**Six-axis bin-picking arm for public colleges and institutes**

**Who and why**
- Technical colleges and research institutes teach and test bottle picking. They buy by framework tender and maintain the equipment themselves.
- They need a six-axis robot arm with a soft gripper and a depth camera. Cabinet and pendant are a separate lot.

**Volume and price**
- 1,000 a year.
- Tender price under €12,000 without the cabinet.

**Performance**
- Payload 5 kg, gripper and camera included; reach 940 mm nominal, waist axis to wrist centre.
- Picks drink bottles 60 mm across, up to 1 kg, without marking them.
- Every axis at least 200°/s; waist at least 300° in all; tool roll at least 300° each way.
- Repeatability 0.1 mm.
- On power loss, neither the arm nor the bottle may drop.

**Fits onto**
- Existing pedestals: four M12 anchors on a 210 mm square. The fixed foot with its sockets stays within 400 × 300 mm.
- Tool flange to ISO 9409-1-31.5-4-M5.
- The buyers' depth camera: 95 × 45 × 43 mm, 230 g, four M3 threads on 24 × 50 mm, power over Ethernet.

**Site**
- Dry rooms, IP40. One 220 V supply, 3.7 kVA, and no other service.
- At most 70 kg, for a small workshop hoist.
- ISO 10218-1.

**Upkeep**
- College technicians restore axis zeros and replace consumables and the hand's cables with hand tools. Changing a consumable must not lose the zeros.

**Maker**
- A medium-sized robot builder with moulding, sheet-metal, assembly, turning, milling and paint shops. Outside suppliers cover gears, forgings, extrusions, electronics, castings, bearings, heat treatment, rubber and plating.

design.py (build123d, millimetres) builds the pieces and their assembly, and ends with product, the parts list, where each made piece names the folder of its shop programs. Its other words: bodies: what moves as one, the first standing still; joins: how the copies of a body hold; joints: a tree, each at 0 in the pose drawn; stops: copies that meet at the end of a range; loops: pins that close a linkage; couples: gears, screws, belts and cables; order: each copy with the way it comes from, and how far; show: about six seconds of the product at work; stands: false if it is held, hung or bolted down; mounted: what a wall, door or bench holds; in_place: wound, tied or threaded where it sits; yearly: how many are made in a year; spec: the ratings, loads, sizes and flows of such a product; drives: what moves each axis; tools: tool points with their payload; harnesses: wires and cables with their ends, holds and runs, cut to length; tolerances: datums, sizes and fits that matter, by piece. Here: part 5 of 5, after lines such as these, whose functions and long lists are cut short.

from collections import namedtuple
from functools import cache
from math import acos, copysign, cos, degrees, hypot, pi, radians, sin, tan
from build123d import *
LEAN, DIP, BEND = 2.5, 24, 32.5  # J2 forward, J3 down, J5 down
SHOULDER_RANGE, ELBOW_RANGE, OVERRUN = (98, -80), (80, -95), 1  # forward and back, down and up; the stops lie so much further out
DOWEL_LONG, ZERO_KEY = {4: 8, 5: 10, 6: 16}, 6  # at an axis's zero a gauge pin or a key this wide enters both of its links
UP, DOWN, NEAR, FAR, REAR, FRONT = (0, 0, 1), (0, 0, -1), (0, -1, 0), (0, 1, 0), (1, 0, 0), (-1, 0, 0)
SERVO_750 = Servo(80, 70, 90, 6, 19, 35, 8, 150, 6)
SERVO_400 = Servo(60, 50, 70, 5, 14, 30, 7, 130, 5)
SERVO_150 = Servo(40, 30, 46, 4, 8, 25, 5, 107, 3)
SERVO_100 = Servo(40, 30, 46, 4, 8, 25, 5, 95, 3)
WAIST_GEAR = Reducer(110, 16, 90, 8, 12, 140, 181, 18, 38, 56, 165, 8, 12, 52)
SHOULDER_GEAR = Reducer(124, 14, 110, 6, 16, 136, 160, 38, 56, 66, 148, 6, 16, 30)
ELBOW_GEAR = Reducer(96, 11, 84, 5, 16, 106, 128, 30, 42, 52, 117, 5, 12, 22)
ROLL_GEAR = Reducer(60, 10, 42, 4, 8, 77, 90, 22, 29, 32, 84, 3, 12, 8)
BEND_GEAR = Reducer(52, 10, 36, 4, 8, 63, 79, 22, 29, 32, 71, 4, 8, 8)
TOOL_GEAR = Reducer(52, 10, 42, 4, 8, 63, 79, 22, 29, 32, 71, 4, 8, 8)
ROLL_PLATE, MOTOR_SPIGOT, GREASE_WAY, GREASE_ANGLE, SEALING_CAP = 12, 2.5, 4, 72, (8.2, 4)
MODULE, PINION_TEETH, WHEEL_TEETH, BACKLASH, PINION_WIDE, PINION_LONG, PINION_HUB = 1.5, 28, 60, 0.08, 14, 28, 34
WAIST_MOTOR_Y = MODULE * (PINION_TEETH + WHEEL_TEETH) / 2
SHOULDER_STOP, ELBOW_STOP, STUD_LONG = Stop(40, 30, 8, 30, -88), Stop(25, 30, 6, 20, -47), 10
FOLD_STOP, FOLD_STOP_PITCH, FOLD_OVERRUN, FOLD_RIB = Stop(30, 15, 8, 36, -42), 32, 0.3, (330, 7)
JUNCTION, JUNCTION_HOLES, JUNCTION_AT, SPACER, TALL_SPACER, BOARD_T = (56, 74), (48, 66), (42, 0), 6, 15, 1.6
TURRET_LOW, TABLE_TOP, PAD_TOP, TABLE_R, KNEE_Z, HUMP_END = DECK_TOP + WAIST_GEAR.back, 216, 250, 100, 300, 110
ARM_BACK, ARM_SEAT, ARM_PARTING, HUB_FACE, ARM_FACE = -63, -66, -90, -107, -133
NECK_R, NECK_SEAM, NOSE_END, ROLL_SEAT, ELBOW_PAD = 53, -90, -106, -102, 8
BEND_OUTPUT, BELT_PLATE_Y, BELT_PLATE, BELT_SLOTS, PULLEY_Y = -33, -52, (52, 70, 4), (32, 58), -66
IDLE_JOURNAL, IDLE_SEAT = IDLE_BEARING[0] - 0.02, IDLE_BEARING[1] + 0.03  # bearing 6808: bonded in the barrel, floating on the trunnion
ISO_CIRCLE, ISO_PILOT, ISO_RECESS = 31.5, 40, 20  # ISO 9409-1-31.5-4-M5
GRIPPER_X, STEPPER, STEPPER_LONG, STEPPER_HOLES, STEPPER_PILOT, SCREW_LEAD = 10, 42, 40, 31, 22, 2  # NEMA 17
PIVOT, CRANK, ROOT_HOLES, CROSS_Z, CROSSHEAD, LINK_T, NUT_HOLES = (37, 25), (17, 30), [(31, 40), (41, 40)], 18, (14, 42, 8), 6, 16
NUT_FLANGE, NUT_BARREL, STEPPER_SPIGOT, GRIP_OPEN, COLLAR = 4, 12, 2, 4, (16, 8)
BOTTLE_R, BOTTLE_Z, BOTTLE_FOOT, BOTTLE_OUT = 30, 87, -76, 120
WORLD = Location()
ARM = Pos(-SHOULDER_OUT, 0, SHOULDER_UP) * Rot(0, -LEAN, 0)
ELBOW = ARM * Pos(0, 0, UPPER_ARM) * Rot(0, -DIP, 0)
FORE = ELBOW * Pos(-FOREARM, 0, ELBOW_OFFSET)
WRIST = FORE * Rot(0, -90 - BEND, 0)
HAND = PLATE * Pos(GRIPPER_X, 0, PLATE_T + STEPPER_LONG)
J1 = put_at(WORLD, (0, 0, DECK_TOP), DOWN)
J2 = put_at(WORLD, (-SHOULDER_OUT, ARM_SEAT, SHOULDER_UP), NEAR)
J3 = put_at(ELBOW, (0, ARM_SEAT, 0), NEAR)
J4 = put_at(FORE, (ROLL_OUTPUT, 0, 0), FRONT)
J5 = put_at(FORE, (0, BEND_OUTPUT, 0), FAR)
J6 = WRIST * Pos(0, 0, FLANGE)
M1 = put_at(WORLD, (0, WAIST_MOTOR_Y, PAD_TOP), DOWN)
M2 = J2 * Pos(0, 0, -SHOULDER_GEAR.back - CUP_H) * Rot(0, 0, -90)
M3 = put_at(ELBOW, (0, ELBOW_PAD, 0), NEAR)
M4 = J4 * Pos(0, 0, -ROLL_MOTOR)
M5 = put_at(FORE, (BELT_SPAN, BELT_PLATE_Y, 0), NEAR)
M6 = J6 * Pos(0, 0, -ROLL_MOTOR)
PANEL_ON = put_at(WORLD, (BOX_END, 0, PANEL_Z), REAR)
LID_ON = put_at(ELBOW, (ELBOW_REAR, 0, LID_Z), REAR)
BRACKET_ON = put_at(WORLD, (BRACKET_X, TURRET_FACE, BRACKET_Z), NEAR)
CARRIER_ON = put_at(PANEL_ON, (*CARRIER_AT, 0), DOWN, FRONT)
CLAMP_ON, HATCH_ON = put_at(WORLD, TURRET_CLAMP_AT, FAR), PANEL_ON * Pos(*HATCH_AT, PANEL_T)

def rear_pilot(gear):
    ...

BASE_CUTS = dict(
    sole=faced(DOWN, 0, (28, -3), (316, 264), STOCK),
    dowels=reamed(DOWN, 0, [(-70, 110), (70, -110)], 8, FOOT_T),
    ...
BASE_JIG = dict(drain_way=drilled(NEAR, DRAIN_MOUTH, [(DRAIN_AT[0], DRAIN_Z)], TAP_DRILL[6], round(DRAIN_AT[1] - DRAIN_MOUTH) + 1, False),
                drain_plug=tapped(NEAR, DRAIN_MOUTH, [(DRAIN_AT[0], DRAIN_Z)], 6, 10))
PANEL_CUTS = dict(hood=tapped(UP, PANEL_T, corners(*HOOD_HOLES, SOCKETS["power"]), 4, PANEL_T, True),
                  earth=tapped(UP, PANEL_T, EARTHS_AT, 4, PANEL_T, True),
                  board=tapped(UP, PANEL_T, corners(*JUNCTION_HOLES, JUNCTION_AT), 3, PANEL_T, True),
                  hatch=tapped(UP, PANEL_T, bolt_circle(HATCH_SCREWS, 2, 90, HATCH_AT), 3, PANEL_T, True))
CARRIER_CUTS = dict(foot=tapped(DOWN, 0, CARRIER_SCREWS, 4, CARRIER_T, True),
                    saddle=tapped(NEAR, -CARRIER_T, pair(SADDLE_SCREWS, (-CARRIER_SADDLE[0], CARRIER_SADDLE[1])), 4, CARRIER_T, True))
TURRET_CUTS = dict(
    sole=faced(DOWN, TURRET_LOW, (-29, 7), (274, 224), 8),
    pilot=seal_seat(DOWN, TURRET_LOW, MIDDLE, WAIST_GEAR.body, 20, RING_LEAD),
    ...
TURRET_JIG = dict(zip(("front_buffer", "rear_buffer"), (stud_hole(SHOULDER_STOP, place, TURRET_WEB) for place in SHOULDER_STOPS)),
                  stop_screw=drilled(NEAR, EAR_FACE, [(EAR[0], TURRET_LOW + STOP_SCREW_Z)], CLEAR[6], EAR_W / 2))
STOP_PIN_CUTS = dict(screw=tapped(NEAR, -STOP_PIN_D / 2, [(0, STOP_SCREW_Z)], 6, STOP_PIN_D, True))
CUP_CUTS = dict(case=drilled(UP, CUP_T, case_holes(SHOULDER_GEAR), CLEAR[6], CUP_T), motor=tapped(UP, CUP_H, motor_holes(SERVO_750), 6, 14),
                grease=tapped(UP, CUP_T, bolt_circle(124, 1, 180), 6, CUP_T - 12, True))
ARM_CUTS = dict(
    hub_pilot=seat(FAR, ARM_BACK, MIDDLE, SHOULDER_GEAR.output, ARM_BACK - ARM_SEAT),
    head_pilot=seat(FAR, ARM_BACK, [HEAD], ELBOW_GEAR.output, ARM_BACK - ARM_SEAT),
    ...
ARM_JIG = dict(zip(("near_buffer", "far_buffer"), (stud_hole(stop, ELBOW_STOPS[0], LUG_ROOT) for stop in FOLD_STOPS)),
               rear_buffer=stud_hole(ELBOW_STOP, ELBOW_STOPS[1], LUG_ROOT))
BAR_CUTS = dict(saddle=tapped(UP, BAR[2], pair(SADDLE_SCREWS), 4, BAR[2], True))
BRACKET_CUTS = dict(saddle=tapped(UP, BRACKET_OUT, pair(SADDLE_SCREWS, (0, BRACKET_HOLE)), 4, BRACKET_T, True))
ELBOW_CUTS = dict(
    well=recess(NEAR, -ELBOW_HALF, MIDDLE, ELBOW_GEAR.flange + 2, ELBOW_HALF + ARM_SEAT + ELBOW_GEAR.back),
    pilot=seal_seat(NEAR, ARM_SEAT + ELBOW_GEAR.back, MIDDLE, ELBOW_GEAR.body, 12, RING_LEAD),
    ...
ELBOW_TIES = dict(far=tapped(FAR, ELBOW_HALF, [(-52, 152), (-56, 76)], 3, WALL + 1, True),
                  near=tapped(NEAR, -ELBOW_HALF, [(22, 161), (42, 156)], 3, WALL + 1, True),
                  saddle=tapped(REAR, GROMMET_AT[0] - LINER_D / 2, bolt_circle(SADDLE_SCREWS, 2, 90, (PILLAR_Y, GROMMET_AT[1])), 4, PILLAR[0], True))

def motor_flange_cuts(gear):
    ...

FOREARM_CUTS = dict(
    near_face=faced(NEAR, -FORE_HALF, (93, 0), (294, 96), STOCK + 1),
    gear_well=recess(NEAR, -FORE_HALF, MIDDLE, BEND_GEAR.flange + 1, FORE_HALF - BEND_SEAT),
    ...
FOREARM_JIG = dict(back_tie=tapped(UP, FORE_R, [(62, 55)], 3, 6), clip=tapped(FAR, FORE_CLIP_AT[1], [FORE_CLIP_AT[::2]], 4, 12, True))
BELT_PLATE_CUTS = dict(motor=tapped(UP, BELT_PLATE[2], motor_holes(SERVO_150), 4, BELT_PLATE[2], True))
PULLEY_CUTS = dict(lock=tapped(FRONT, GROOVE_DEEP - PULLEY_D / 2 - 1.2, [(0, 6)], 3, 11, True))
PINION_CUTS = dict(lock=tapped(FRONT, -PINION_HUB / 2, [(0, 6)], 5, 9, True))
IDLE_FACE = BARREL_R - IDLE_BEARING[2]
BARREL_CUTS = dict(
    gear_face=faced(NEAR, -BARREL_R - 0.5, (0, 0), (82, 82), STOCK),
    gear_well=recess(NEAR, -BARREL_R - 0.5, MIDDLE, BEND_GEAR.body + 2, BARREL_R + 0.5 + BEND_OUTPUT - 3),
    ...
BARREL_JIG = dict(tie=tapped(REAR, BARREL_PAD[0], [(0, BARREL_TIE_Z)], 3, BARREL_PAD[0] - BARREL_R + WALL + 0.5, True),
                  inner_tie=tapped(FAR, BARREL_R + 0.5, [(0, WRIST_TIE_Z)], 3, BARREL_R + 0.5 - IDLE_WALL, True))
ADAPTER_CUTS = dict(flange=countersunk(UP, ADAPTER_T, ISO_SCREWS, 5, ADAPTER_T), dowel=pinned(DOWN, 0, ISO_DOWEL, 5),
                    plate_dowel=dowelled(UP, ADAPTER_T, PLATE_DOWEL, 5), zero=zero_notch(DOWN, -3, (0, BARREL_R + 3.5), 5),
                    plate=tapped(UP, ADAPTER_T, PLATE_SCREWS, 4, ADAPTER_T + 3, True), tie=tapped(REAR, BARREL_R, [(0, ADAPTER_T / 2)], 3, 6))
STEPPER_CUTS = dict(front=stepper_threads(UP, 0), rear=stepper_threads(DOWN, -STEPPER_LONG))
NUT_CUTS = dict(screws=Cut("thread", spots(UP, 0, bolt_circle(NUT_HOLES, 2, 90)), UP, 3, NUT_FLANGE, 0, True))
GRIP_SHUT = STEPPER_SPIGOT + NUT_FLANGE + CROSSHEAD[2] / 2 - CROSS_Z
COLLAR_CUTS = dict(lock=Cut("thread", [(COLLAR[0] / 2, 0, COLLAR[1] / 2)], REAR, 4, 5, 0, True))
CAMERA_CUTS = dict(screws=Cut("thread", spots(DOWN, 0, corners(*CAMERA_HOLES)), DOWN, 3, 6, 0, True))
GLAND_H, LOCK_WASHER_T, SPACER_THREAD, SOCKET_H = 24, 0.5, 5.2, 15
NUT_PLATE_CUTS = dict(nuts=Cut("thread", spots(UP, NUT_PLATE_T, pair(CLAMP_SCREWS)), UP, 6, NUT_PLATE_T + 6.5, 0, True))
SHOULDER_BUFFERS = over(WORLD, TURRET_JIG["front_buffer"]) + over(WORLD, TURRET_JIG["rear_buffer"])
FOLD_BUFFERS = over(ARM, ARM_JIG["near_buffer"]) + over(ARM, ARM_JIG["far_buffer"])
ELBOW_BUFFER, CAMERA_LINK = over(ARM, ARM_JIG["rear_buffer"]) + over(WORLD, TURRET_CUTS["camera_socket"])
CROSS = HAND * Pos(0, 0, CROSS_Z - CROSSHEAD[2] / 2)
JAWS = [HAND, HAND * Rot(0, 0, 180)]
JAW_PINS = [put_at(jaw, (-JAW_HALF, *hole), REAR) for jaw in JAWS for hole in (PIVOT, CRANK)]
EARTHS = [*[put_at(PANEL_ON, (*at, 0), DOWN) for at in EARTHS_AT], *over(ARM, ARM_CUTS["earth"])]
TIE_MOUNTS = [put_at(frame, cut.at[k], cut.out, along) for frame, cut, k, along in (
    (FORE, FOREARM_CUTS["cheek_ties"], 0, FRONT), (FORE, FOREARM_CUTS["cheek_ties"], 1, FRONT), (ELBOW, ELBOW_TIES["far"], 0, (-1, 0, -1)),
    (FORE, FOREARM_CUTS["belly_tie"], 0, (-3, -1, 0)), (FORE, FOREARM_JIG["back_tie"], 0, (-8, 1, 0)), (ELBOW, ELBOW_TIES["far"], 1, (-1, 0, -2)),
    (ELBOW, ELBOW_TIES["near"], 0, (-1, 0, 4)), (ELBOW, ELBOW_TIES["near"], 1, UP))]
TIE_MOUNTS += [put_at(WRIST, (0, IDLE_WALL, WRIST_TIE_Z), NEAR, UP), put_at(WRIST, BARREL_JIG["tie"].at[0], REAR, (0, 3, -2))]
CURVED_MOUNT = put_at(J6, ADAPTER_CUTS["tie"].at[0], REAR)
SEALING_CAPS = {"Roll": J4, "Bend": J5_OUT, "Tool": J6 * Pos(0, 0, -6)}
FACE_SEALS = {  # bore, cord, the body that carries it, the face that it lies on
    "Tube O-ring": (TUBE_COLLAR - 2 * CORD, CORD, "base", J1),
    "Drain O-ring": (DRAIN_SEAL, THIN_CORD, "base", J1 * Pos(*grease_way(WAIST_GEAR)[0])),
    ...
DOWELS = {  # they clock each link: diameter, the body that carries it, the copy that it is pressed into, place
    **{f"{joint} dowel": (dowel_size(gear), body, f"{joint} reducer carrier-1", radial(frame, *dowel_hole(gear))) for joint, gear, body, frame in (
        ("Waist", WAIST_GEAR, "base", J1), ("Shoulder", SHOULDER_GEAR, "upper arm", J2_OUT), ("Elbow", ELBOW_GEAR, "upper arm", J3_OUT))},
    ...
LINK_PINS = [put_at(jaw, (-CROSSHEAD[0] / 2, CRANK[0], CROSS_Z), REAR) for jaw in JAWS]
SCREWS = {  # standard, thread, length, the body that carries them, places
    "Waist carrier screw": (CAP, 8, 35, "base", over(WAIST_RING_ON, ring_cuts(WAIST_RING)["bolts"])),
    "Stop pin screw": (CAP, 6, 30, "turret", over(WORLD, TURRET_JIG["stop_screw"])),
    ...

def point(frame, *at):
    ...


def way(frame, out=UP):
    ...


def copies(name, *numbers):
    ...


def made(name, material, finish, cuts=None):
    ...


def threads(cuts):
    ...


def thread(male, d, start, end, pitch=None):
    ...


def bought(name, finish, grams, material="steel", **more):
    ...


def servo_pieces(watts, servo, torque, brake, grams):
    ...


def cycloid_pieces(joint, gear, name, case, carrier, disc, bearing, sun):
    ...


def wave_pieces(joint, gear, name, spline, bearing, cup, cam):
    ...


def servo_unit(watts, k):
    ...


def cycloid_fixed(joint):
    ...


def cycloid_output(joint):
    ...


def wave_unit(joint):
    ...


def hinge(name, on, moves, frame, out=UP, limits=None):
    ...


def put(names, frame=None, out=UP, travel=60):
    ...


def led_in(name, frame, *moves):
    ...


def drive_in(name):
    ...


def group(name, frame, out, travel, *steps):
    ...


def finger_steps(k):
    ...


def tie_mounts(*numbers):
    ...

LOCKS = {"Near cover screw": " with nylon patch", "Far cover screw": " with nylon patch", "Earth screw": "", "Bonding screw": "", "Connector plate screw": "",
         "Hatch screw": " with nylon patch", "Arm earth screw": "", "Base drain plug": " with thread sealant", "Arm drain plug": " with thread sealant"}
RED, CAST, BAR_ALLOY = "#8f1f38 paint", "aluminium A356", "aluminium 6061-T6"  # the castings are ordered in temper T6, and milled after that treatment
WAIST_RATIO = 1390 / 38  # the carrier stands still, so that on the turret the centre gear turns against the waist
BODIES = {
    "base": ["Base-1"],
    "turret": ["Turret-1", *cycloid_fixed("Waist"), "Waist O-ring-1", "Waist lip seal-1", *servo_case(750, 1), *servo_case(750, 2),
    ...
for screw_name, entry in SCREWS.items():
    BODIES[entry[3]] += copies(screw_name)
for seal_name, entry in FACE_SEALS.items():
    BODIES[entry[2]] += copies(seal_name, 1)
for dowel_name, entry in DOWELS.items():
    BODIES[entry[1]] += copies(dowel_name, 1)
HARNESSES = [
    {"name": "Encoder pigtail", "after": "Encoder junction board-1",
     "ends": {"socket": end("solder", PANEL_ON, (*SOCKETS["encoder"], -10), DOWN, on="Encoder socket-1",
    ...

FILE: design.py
product = {
    "name": "Six-axis industrial robot arm with four-finger soft gripper and depth camera",
    "yearly": 1000,
    "pieces": {
        **made("Base", CAST, RED, BASE_CUTS | BASE_JIG), **made("Turret", CAST, RED, TURRET_CUTS | TURRET_JIG),
        **made("Upper arm", CAST, RED, ARM_CUTS | ARM_JIG), **made("Elbow housing", CAST, RED, ELBOW_CUTS | ELBOW_TIES),
        **made("Forearm", CAST, RED, FOREARM_CUTS | FOREARM_JIG), **made("Wrist barrel", CAST, RED, BARREL_CUTS | BARREL_JIG), **made("Neck", BAR_ALLOY, RED),
        **made("Wrist end ring", BAR_ALLOY, RED), **made("Wrist lid", "aluminium 5052-H32", RED),
        **made("Cell hatch", "steel DC01", "zinc steel"), **made("Saddle carrier", "mild steel S235", "zinc steel", CARRIER_CUTS),
        **made("Cable tube", "steel C45", "blackened steel"), **made("Shoulder motor flange", BAR_ALLOY, "aluminium", CUP_CUTS),
        **made("Roll motor flange", BAR_ALLOY, "aluminium", motor_flange_cuts(ROLL_GEAR)),
        **made("Tool motor flange", BAR_ALLOY, "aluminium", motor_flange_cuts(TOOL_GEAR)),
        **made("Stop pin", "structural steel S355", "blackened steel", STOP_PIN_CUTS), **made("Waist bolt ring", "steel C45", "blackened steel"),
        **made("Shoulder bolt ring", "steel C45", "blackened steel"), **made("Elbow bolt ring", "steel C45", "blackened steel"),
        **made("Trunnion", "aluminium 7075-T6", "aluminium"),
        **made("Waist pinion", "case-hardening steel 16MnCr5", "steel", PINION_CUTS), **made("Pulley", BAR_ALLOY, "aluminium", PULLEY_CUTS),
        **made("Connector plate", "mild steel S235", "zinc steel", PANEL_CUTS), **made("Elbow lid", "steel DC01", RED),
        **made("Clamp bar", "mild steel S235", "black paint", BAR_CUTS),
        **made("Sole cover", "aluminium 5052-H32", "aluminium"), **made("Saddle", "steel DC01", "black paint"),
        **made("Harness bracket", "mild steel S235", "black paint", BRACKET_CUTS),
        **made("Belt motor plate", "mild steel S235", "zinc steel", BELT_PLATE_CUTS),
        **made("Forearm cover", "ABS", "#232325 plastic"), **made("Tool adapter", BAR_ALLOY, "aluminium", ADAPTER_CUTS),
        **made("Camera plate", BAR_ALLOY, "black anodised aluminium"),
        **made("Gripper frame", BAR_ALLOY, "aluminium"), **made("Crosshead", BAR_ALLOY, "aluminium"),
        **made("Gripper link", "stainless steel 304", "stainless steel"), **made("Jaw plate", "aluminium 5052-H32", "aluminium"),
        **made("Finger", "TPU", "#62c0d6 plastic"), **made("Finger pad", "TPU", "#96141e plastic"),
        **made("Encoder junction board", "FR4", "green plastic"), **made("Gripper driver board", "FR4", "#2a56b8 plastic"),
        **servo_pieces(750, SERVO_750, 2.39, 3.2, 3100), **servo_pieces(400, SERVO_400, 1.27, 1.5, 1700),
        **servo_pieces(150, SERVO_150, 0.48, 0.48, 750), **servo_pieces(100, SERVO_100, 0.32, 0.32, 650),
        **cycloid_pieces("Waist", WAIST_GEAR, "hollow cycloidal reducer of size 27C, 181 mm, 36.57:1, with centre gear and angular-contact bearings",
                         3700, 1700, 490, 175, 760),
        **cycloid_pieces("Shoulder", SHOULDER_GEAR, "cycloidal reducer of size 42N, 160 mm, 105:1, with input gear and angular-contact bearings",
                         1500, 2500, 900, 175, 180),
        **cycloid_pieces("Elbow", ELBOW_GEAR, "cycloidal reducer 128 mm, 81:1, with input gear and angular-contact bearings", 720, 1220, 380, 130, 90),
        **wave_pieces("Roll", ROLL_GEAR, "flat strain wave reducer unit size 20, 80:1, with Oldham coupling and large crossed roller bearing for 187 N m",
                      400, 90, 240, 130),
        **wave_pieces("Bend", BEND_GEAR, "strain wave reducer unit size 17, 50:1, with input shaft and crossed roller bearing", 310, 38, 170, 95),
        **wave_pieces("Tool", TOOL_GEAR, "strain wave reducer unit size 17, 50:1, with Oldham coupling, crossed roller bearing and ISO 9409 tool flange",
                      275, 38, 140, 100),
        "Belt": bought("toothed belt HTD 340-5M-9, 5 mm pitch", "black rubber", 12, "rubber CR"),
        **{f"Idle bearing {ring} ring": bought("ball bearing 6808-2RS, 40 x 52 x 7", "steel", 17) for ring in ("inner", "outer")},
        **{f"{joint} lip seal": bought(f"radial shaft seal {size} x 7", "black rubber", 12, "rubber NBR")
           for joint, size in (("Waist", "42 x 55"), ("Shoulder", "30 x 47"), ("Elbow", "22 x 35"))},
        **{name: bought("NEMA 17 stepper motor 0.4 N m 1.2 A with Tr8x2 lead screw and nut, tapped at both ends", finish, grams, material, **threads(cuts))
           for name, finish, grams, material, cuts in (("Gripper stepper", "black paint", 220, "steel", STEPPER_CUTS),
                   ("Gripper lead screw", "steel", 75, "steel", {}), ("Lead nut", "brass", 8, "brass", NUT_CUTS))},
        "Depth camera": bought("stereo depth camera 95 x 45 x 43, PoE, 5 W", "#38383b paint", 225, "aluminium", **threads(CAMERA_CUTS)),
        "Camera window": bought("stereo depth camera 95 x 45 x 43, PoE, 5 W", "black plastic", 5, "glass"),
        "Bottle": bought("drink bottle 60 x 200", "#e6d020 plastic", 30, "HDPE", prop=True),
        "Power socket": bought("heavy-duty bulkhead socket 10B, 42 pins and earth, 10 A 250 V", "grey paint", 180, "aluminium"),
        "Encoder socket": bought("M23 panel socket, 19 pins", "nickel", 45, "brass", threads=[thread(True, 20, 0, -12, 1.5)]),
        "Network socket": bought("M12 panel socket, X-coded, 8 pins, with 1 m of four screened pairs", "nickel", 18, "brass", threads=[thread(True, 12, 0, -12, 1)]),
        "Camera socket": bought("M12 screw-in socket, X-coded, 8 solder cups", "nickel", 18, "brass", threads=[thread(True, 12, 0, -12, 1)]),
        "Gripper socket": bought("M12 panel socket, A-coded, 4 pins", "nickel", 18, "brass", threads=[thread(True, 12, 0, -12, 1)]),
        "Large socket nut": bought("lock nut M20x1.5", "nickel", 5, "brass", threads=[thread(False, 20, 0, 3, 1.5)]),
        "Small socket nut": bought("lock nut M12x1", "nickel", 3, "brass", threads=[thread(False, 12, 0, 3, 1)]),
        "Tie mount": bought("screw-on cable tie mount 13 x 8", "black plastic", 0.4, "PA6"),
        "Curved tie mount": bought("screw-on cable tie mount 13 x 8 for round faces", "white plastic", 0.4, "PA6"),
        "Tie mount screw": {"bought": "ISO10642 M3x6 with thread lock"}, "Cable bush": bought("polyurethane bush 36 x 45 x 5", "black plastic", 3.3, "TPU"),
        **{name: {"bought": f"ORING {bore}x{cord}"} for name, (bore, cord, _, _) in FACE_SEALS.items()},
        "Clamp half": bought("half of a block clamp DIN 3015-1, group 3, for 25", "black plastic", 11, "PP"),
        "Saddle liner": bought("slit rubber sleeve 19 x 24 x 24", "black rubber", 5, "rubber EPDM"),
        "Half bush": bought("half of a flanged rubber cable bush 14 x 24.5 x 24", "black rubber", 5, "rubber EPDM"),
        "Clamp nut plate": bought("plate with two M6 nuts for a block clamp DIN 3015-1, group 3", "zinc steel", 40, **threads(NUT_PLATE_CUTS)),
        "Sealing cap": bought("rubber-coated sealing cap 8 x 4", "black rubber", 0.4, "rubber NBR"),
        "Cable clip": bought("rubber-lined steel P-clip DIN 3016, 13 x 12", "zinc steel", 6),
        **{name: bought(f"hexagon spacer M3 x {high} with stud", "brass", grams, "brass", threads=[thread(True, 3, 0, -4), thread(False, 3, high, high - SPACER_THREAD)])
           for name, high, grams in (("Board spacer", SPACER, 1.3), ("Tall board spacer", TALL_SPACER, 3.3))},
        # each buffer is drawn in one with its steel plate and stud
        **{f"{joint} buffer": bought(f"urethane stop buffer {stop.d} x {stop.long}, 90 Shore A, with M{stop.stud} stud", "black rubber", grams, "TPU",
                                     threads=[thread(True, stop.stud, 0, -STUD_LONG)])
           for joint, stop, grams in (("Shoulder", SHOULDER_STOP, 68), ("Elbow", ELBOW_STOP, 26), ("Elbow down", FOLD_STOP, 27))},
        "Stop sleeve": bought("urethane sleeve 17.5 x 26 x 40, 90 Shore A", "black rubber", 13, "TPU"),
        "Stop collar": bought("shaft collar DIN 705 A 8", "zinc steel", 8, **threads(COLLAR_CUTS)),
        "Root spacer": bought("spacer sleeve 3.2 x 5 x 15", "nickel", 1.4, "brass"),
        "Core plug": bought("blind rubber grommet 52 x 6", "black rubber", 7, "rubber NBR"),
        "Grease nipple": bought("grease nipple DIN 71412 M6", "zinc steel", 3, threads=[thread(True, 6, 0, -5)]),
        "Cable gland": bought("cable gland M25x1.5", "black plastic", 16, "PA6", threads=[thread(True, 25, 0, -7)]),
        **{f"{where} grommet": bought(f"rubber grommet {size}", "black rubber", grams, "rubber NBR") for where,
           size, grams in (("Turret", "44 x 13", 15), ("Elbow", "44 x 6", 11), ("Lid", "25 x 2", 4), ("Forearm", "18 x 6", 4))},
        "Clevis pin": bought("grooved clevis pin 3 x 55", "steel", 3), "E-clip": {"bought": "DIN6799 2.3"}, "Root screw": {"bought": "ISO7380 M3x25"},
        "Root nut": {"bought": "ISO10511 M3"},
        "Earth lock washer": bought("serrated lock washer DIN 6798 M4", "zinc steel", 0.14),
        "Bonding lock washer": bought("serrated lock washer DIN 6798 M6", "zinc steel", 0.4),
        **{name: bought(f"straight diamond locating pin {d} x {DOWEL_LONG[d]}, hardened", "steel", {4: 0.65, 5: 1.2, 6: 2.8}[d])
           for name, (d, _, _, _) in DOWELS.items()},
        "Link pin": bought("grooved clevis pin 3 x 16", "steel", 1),
        **{name: {"bought": f"{standard} M{d}x{length}" + LOCKS.get(name, " with thread lock"), "finish": "zinc steel"} for name,
           (standard, d, length, _, _) in SCREWS.items()},
    },
    "bodies": BODIES,
    "joins": [
        # lip seals are drawn at their nominal size, without the oversize that they are sold with
        ["Waist lip seal-1", "Turret-1", "press"], ["Shoulder lip seal-1", "Shoulder motor flange-1", "press"],
        ["Elbow lip seal-1", "Elbow housing-1", "press"],
        *[[f"{name}-1", entry[2], "press"] for name, entry in DOWELS.items()],
        *[[f"Sealing cap-{k}", f"{joint} flexspline-1", "press"] for k, joint in enumerate(SEALING_CAPS, 1)],
        ["Idle bearing outer ring-1", "Wrist barrel-1", "glue"], ["Cable bush-1", "Base-1", "glue"], ["Cable bush-2", "Turret-1", "glue"],
        *[[f"Finger pad-{k}", f"Finger-{k}", "glue"] for k in (1, 2, 3, 4)],
    ],
    "joints": [
        hinge("waist", "base", "turret", J1, DOWN, [-170, 170]),
        hinge("shoulder", "turret", "upper arm", J2, DOWN, [LEAN - angle for angle in SHOULDER_RANGE]),
        hinge("elbow", "upper arm", "elbow", J3, DOWN, [DIP - angle for angle in ELBOW_RANGE]),
        hinge("forearm roll", "elbow", "forearm", J4, UP, [-180, 180]),
        hinge("wrist bend", "forearm", "wrist", FORE, FAR, [-120 + BEND, 120 + BEND]),
        hinge("tool roll", "wrist", "tool", J6, UP, [-360, 360]),
        dict(name="grip", type="slide", on="tool", moves="crosshead", at=point(CROSS), axis=way(HAND), range=[GRIP_SHUT, GRIP_OPEN]),
        *[hinge(f"{name} jaw", "tool", f"{name} jaw", jaw * Pos(0, *PIVOT), REAR) for name, jaw in zip(("far", "near"), JAWS)],
        *[hinge(f"{name} link", "crosshead", f"{name} link", jaw * Pos(0, CRANK[0], CROSS_Z), REAR) for name, jaw in zip(("far", "near"), JAWS)],
        hinge("waist gear", "turret", "waist gear", J1, DOWN), hinge("waist rotor", "turret", "waist rotor", M1, DOWN),
        hinge("shoulder rotor", "turret", "shoulder rotor", M2, DOWN),
        hinge("elbow rotor", "elbow", "elbow rotor", M3, DOWN), hinge("roll rotor", "elbow", "roll rotor", M4),
        hinge("bend input", "forearm", "bend input", J5), hinge("bend rotor", "forearm", "bend rotor", M5, DOWN),
        hinge("tool rotor", "wrist", "tool rotor", M6), hinge("grip rotor", "tool", "grip rotor", HAND),
        dict(name="bottle", type="slide", on="tool", moves="bottle", at=point(HAND, 0, 0, BOTTLE_Z), axis=way(HAND, REAR), range=[0, BOTTLE_OUT], loose=True,
             holds_by=["Finger pad-1", "Bottle-1"]),
    ],
    "stops": [{"joint": "grip", "at": GRIP_OPEN, "between": ["Lead nut-1", "Stop collar-1"]},
              {"joint": "grip", "at": GRIP_SHUT, "between": ["Lead nut-1", "Gripper stepper-1"]}],
    "loops": [{"between": [f"{name} link", f"{name} jaw"], "at": point(jaw, 0, *CRANK), "axis": way(jaw, REAR)} for name, jaw in zip(("far", "near"), JAWS)],
    "couples": [
        dict(follows="waist gear", drive="waist", ratio=-WAIST_RATIO, between=["Waist centre gear-1", "Waist reducer carrier-1"], unit=True),
        dict(follows="waist rotor", drive="waist gear", ratio=-WHEEL_TEETH / PINION_TEETH, between=["Waist pinion-1", "Waist centre gear-1"]),
        dict(follows="shoulder rotor", drive="shoulder", ratio=105, between=["Shoulder input gear-1", "Shoulder reducer carrier-1"], unit=True),
        dict(follows="elbow rotor", drive="elbow", ratio=-81, between=["Elbow input gear-1", "Elbow reducer carrier-1"], unit=True),
        dict(follows="roll rotor", drive="forearm roll", ratio=-80, between=["Roll wave generator-1", "Roll flexspline-1"], unit=True),
        dict(follows="bend input", drive="wrist bend", ratio=-50, between=["Bend wave generator-1", "Bend flexspline-1"], unit=True),
        dict(follows="bend rotor", drive="bend input", between=["Pulley-1", "Pulley-2"], belt="Belt-1"),
        dict(follows="tool rotor", drive="tool roll", ratio=-50, between=["Tool wave generator-1", "Tool flexspline-1"], unit=True),
        dict(follows="grip rotor", drive="grip", ratio=-360 / SCREW_LEAD, between=["Gripper lead screw-1", "Lead nut-1"], unit=True),
    ],
    "drives": [  # the motor's torque times the ratio, at 80% through cycloidal and 75% through strain-wave gearing, or the reducer's limit if less
        *[dict(joint=joint, by=[f"Servo {watts} W stator-{k}", f"Servo {watts} W rotor-{k}"], rated=rated, peak=peak, speed=speed, brake=True)
          for joint, watts, k, rated, peak, speed in (
            ("waist", 750, 1, 148, 440, 237), ("shoulder", 750, 2, 200, 600, 267), ("elbow", 400, 1, 82, 245, 370),
            ("forearm roll", 100, 1, 19, 51, 337), ("wrist bend", 150, 1, 16, 34, 600), ("tool roll", 100, 2, 12, 34, 588))],
        dict(joint="grip", by=["Gripper stepper-1", "Gripper lead screw-1"], rated=300, peak=400, speed=10),
    ],
    # The arm's 5 kg include the hand. With all of the rest where the fingers grip, J5 carries 12.6 N m; the soft fingers hold 1 kg.
    "tools": [{"on": "Tool flexspline-1", "at": point(J6), "payload_kg": 5}, {"on": "Gripper frame-1", "at": point(HAND, 0, 0, BOTTLE_Z), "payload_kg": 1}],
    "harnesses": HARNESSES,
    "order": [
        put("Base-1"), drive_in("Base drain plug"), put("Drain O-ring-1", WORLD), put("Cable tube-1", WORLD), put("Tube O-ring-1", WORLD, UP, 110),
        put("Cable bush-1", WORLD, DOWN), put("Bonding lock washer-1", WORLD), drive_in("Bonding screw"),
        *group("waist reducer", None, UP, 0, put([*cycloid_fixed("Waist"), *cycloid_output("Waist"), "Waist centre gear-1"]),
               put("Waist O-ring-1", WORLD), put("Waist dowel-1", J1))[:1],
        *group("stop pin", None, UP, 0, put("Stop pin-1"), put("Stop sleeve-1", WORLD, UP, 90))[:1],
        *group("turret", WORLD, UP, 130, put("Turret-1"), put("Waist lip seal-1", WORLD, DOWN), put("@waist reducer", WORLD, DOWN),
               drive_in("Waist case screw"), put("@stop pin", WORLD, DOWN), drive_in("Stop pin screw"), put("Turret grommet-1", WORLD, NEAR),
               *[put(f"Shoulder buffer-{k}", on, UP, 15) for k, on in enumerate(SHOULDER_BUFFERS, 1)],
               put("Grease nipple-1", WORLD, FAR, 12), put(["Cable bush-2", "Waist motor O-ring-1"], WORLD, UP, 12)),
        put("Waist bolt ring-1", WORLD, DOWN), drive_in("Waist carrier screw"),
        *group("shoulder reducer", WORLD, FAR, 80, put([*cycloid_fixed("Shoulder"), *cycloid_output("Shoulder")]), put("Shoulder O-ring-1", WORLD, FAR),
               put("Shoulder dowel-1", J2)),
        *group("shoulder flange", WORLD, FAR, 60, put("Shoulder motor flange-1"), put("Shoulder lip seal-1", WORLD, FAR)),
        drive_in("Shoulder case screw"), put("Grease nipple-2", WORLD, FAR),
        *group("shoulder motor", WORLD, FAR, 80, put(servo_unit(750, 2)), put("Shoulder input gear-1", M2), drive_in("Shoulder input screw")),
        drive_in("Shoulder motor screw"),
        put("Harness bracket-1", BRACKET_ON), drive_in("Bracket screw"), put("Camera socket-1", CAMERA_LINK, UP, 20),
        *group("upper arm", ARM, NEAR, 60, put("Upper arm-1"),
               put("Elbow buffer-1", ELBOW_BUFFER, UP, 15), put(copies("Elbow down buffer", 1, 2), FOLD_BUFFERS[0], UP, 15),
               put([*copies("Core plug", 1, 2), "Hub O-ring-1", "Head O-ring-1"], ARM, FAR),
               drive_in("Arm drain plug"), put("Earth lock washer-3", EARTHS[2]), drive_in("Arm earth screw"),
               put(["Shoulder bolt ring-1", "Elbow bolt ring-1", "Clamp bar-1"], ARM, NEAR), drive_in("Ring keeper screw"), drive_in("Clamp bar screw")),
        drive_in("Shoulder ring screw"),
        *group("elbow reducer", None, UP, 0, put([*cycloid_fixed("Elbow"), *cycloid_output("Elbow")]), put("Elbow O-ring-1", ELBOW, FAR),
               put("Elbow dowel-1", J3))[:1],
        *group("elbow motor", None, UP, 0, put(servo_unit(400, 1)), put("Elbow input gear-1", M3), drive_in("Elbow input screw"))[:1],
        *group("elbow", ELBOW, FAR, 60, put("Elbow housing-1"),
               put(["Elbow lip seal-1", "Grease nipple-3", "Cable gland-1"], ELBOW, FAR),
               put("Elbow grommet-1", ELBOW, NEAR),
               put("@elbow reducer", ELBOW, NEAR), drive_in("Elbow case screw"), put("@elbow motor", ELBOW, FAR, 80), drive_in("Elbow motor screw")),
        drive_in("Elbow ring screw"),
        *group("roll drive", J4, UP, 120, put("Roll motor flange-1"), put("Roll motor O-ring-1", J4, DOWN),
               put(servo_unit(100, 1), J4, DOWN), drive_in("Roll motor screw"),
               put("Roll O-ring-1", J4), put(wave_unit("Roll"), J4), drive_in("Roll input screw"), put("Sealing cap-1", J4)),
        drive_in("Roll case screw"),
        *group("neck", None, UP, 0, put("Neck-1"), put("Roll dowel-1", J4, DOWN, 70))[:1],
        *group("forearm", J4, UP, 70, put("Forearm-1"), put("Neck dowel-1", J4, DOWN), put("@neck", J4, DOWN), drive_in("Neck screw"),
               put("Forearm grommet-1", FORE, DOWN)),
        drive_in("Roll output screw"), put("Core plug-3", J4),
        *group("barrel", WRIST, UP, 130, put("Wrist barrel-1"), put("Bend dowel-1", J5, DOWN),
               *[led_in(name, WRIST, (0, -20, 0), (0, 0, -40)) for name in tie_mounts(9)]),
        *group("bend reducer", FORE, NEAR, 60, put(wave_unit("Bend")), put("Sealing cap-2", J5)),
        drive_in("Bend case screw"), drive_in("Bend output screw"),
        put(["Idle bearing inner ring-1", "Idle bearing outer ring-1"], FORE, FAR), put("Trunnion-1", FORE, FAR), drive_in("Trunnion screw"),
        *group("bend motor", FORE, NEAR, 120, put("Belt motor plate-1"), put(servo_unit(150, 1), FORE, FAR), drive_in("Bend motor screw")),
        drive_in("Belt plate screw"),
        put("Pulley-2", FORE, NEAR), drive_in("Input pulley set screw"), put("Belt-1", FORE, NEAR),
        # this set screw is tightened afterwards, between the belt's strands, and then the plate is slid to tension the belt
        *group("motor pulley", FORE, NEAR, 30, put("Pulley-1"), drive_in("Motor pulley set screw")),
        *group("tool drive", J6, UP, 130, put("Tool motor flange-1"), put("Tool motor O-ring-1", J6, DOWN),
               put(servo_unit(100, 2), J6, DOWN), drive_in("Tool motor screw"),
               put("Tool O-ring-1", J6), put(wave_unit("Tool"), J6), drive_in("Tool input screw"), put("Sealing cap-3", J6)),
        put("Wrist end ring-1", J6), drive_in("End ring screw"),
        *[put(name, on, UP, 10) for k, on in enumerate(TIE_MOUNTS, 1) if k != 9 for name in tie_mounts(k)],
        put(copies("Board spacer", 1, 2, 3, 4), ELBOW), put("Gripper driver board-1", ELBOW), drive_in("Driver board screw"),
        # The harness is drawn in with the sole, the elbow, the forearm and the barrel still open; then its clamps are shut, and the covers last.
        put("Clamp half-1", CLAMP_ON),
        *group("connector plate", WORLD, REAR, 130, put("Connector plate-1"),
               put(["Power socket-1", "Encoder socket-1", "Network socket-1", "Gripper socket-1"], PANEL_ON), drive_in("Power socket screw"),
               put("Large socket nut-1", PANEL_ON, DOWN), put(copies("Small socket nut", 1, 2), PANEL_ON, DOWN),
               put("Saddle carrier-1", CARRIER_ON), drive_in("Saddle carrier screw"), put(copies("Tall board spacer", 1, 2, 3, 4), PANEL_ON, DOWN),
               put("Encoder junction board-1", PANEL_ON, DOWN), drive_in("Junction board screw"),
               put(copies("Earth lock washer", 1, 2), EARTHS[0]), drive_in("Earth screw")),
        drive_in("Connector plate screw"), put("Cell hatch-1", HATCH_ON), drive_in("Hatch screw"),
        *[led_in(name, WORLD, (0, 0, -30), (-70, -40, 0), (0, 0, -100)) for name in (*copies("Half bush", 1, 2), "Saddle-4", *copies("Base saddle screw"))],
        put("Clamp half-2", CLAMP_ON), put("Clamp nut plate-1", CLAMP_ON), drive_in("Turret clamp screw"),
        *group("waist motor", WORLD, UP, 60, put(servo_unit(750, 1)), put("Waist pinion-1", M1), drive_in("Pinion set screw")), drive_in("Waist motor screw"),
        led_in("Cable clip-1", FORE, (0, 0, 15), (0, 60, 0)), drive_in("Cable clip screw"), {"put": copies("Saddle liner", 1, 2, 3), "in_place": "opened"},
        put(copies("Saddle", 1, 2), WORLD, NEAR), drive_in("Turret saddle screw"), drive_in("Arm saddle screw"),
        led_in("Saddle-3", ELBOW, (26, 0, 0), (0, 20, 0), (60, 0, 0)), drive_in("Elbow saddle screw"),
        put("Sole cover-1", WORLD, DOWN), drive_in("Sole screw"), led_in("Wrist lid-1", WRIST, (0, 0, -8), (100, 0, 0)), drive_in("Wrist lid screw"),
        *group("lid", LID_ON, UP, 40, put("Elbow lid-1"), put("Lid grommet-1", LID_ON)), drive_in("Lid screw"),
        put("Forearm cover-1", FORE, NEAR), drive_in("Near cover screw"), put("Forearm cover-2", FORE, FAR), drive_in("Far cover screw"),
        *group("tool adapter", J6, UP, 60, put("Tool adapter-1"), put("Flange dowel-1", J6, DOWN), put("Plate dowel-1", J6)), drive_in("Adapter screw"),
        *group("camera plate", J6, UP, 40, put("Camera plate-1"), put(["Gripper stepper-1", "Gripper lead screw-1", "Lead nut-1"], J6),
               drive_in("Stepper screw"), put(["Depth camera-1", "Camera window-1"], J6), drive_in("Camera screw")),
        drive_in("Camera plate screw"), put("Curved tie mount-1", CURVED_MOUNT), put("Tie mount screw-11", CURVED_MOUNT),
        put("Gripper frame-1", J6), drive_in("Frame screw"),
        *group("crosshead", J6, UP, 40, put("Crosshead-1"), put(copies("Gripper link", 1, 2), J6),
               *[step for k, on in enumerate(LINK_PINS, 1) for step in (put(f"Link pin-{k}", on, DOWN), put(f"E-clip-{k + 4}", on, FRONT, 6))]),
        drive_in("Crosshead screw"), put("Stop collar-1", J6), drive_in("Collar set screw"),
        *[step for k in (1, 2, 3, 4) for step in finger_steps(k)],
        *[step for k in (1, 3) for step in (put(copies("Clevis pin", k, k + 1), JAW_PINS[k], DOWN), put(f"E-clip-{k}", JAW_PINS[k], FRONT, 6),
                put(f"E-clip-{k + 1}", JAW_PINS[k], FRONT, 6))],
        put("Bottle-1", HAND, REAR, BOTTLE_OUT),
    ],
    "show": [
        {"move": {"shoulder": -22, "elbow": 4, "wrist bend": -13}, "seconds": 1},
        {"move": {"shoulder": 18, "elbow": 15, "wrist bend": 20, "waist": -70, "forearm roll": 60, "tool roll": 90}, "seconds": 1.5},
        {"move": {"waist": 105, "shoulder": -48, "elbow": 22, "forearm roll": 0, "wrist bend": 85, "tool roll": 0}, "seconds": 2},
        {"move": {"grip": GRIP_OPEN}, "seconds": 0.6}, {"move": {"grip": 0}, "seconds": 0.6},
        {"move": {"waist": 0, "shoulder": 0, "elbow": 0, "wrist bend": 0}, "seconds": 1.3},
    ],
    "tolerances": {  # the seats that place motors and bearings against their reducers
        # the 66 between the J1 gears holds within 0.025, which leaves them 0.14 to 0.18 of backlash
        "Turret": {"general": "ISO 2768-mK", "datums": [[WAIST_GEAR.circle / 2, 0, TURRET_LOW], [WAIST_GEAR.body / 2, 0, TURRET_LOW + 10]],
                   "features": [{"at": [SERVO_750.pilot / 2, WAIST_MOTOR_Y, PAD_TOP - 2], "size": "H7", "position": 0.05}]},
        **{f"{joint} motor flange": {"general": "ISO 2768-mK", "datums": [[gear.circle / 2, 0, ROLL_PLATE], [rear_pilot(gear) / 2, 0, ROLL_PLATE - 2]],
                                     "features": [{"at": [SERVO_100.pilot / 2, 0, 2], "size": "H7", "position": 0.03}]}
           for joint, gear in (("Roll", ROLL_GEAR), ("Tool", TOOL_GEAR))},
        "Wrist barrel": {"general": "ISO 2768-mK", "datums": [[8, BEND_OUTPUT, 0], [BEND_GEAR.output / 2, BEND_OUTPUT - 1.5, 0]],
                         "features": [{"at": [IDLE_SEAT / 2, IDLE_FACE + 3, 0], "size": "H7", "position": 0.04}]},
        "Elbow housing": {"general": "ISO 2768-mK",
                          "datums": [[ELBOW_GEAR.circle / 2, ARM_SEAT + ELBOW_GEAR.back, 0], [ELBOW_GEAR.body / 2, ARM_SEAT + ELBOW_GEAR.back + 6, 0]],
                          "features": [{"at": [SERVO_400.pilot / 2, ELBOW_PAD - 2, 0], "size": "H7", "position": 0.04}]}},
    "stands": False, "mounted": ["Base-1"],
    "spec": {"grams": 54200, "volts": 220, "watts": 3700, "ip": 40, "mates": [["Tool flexspline-1", f"PCD {ISO_CIRCLE}"], ["Gripper frame-1", "NEMA 17"]]},
}
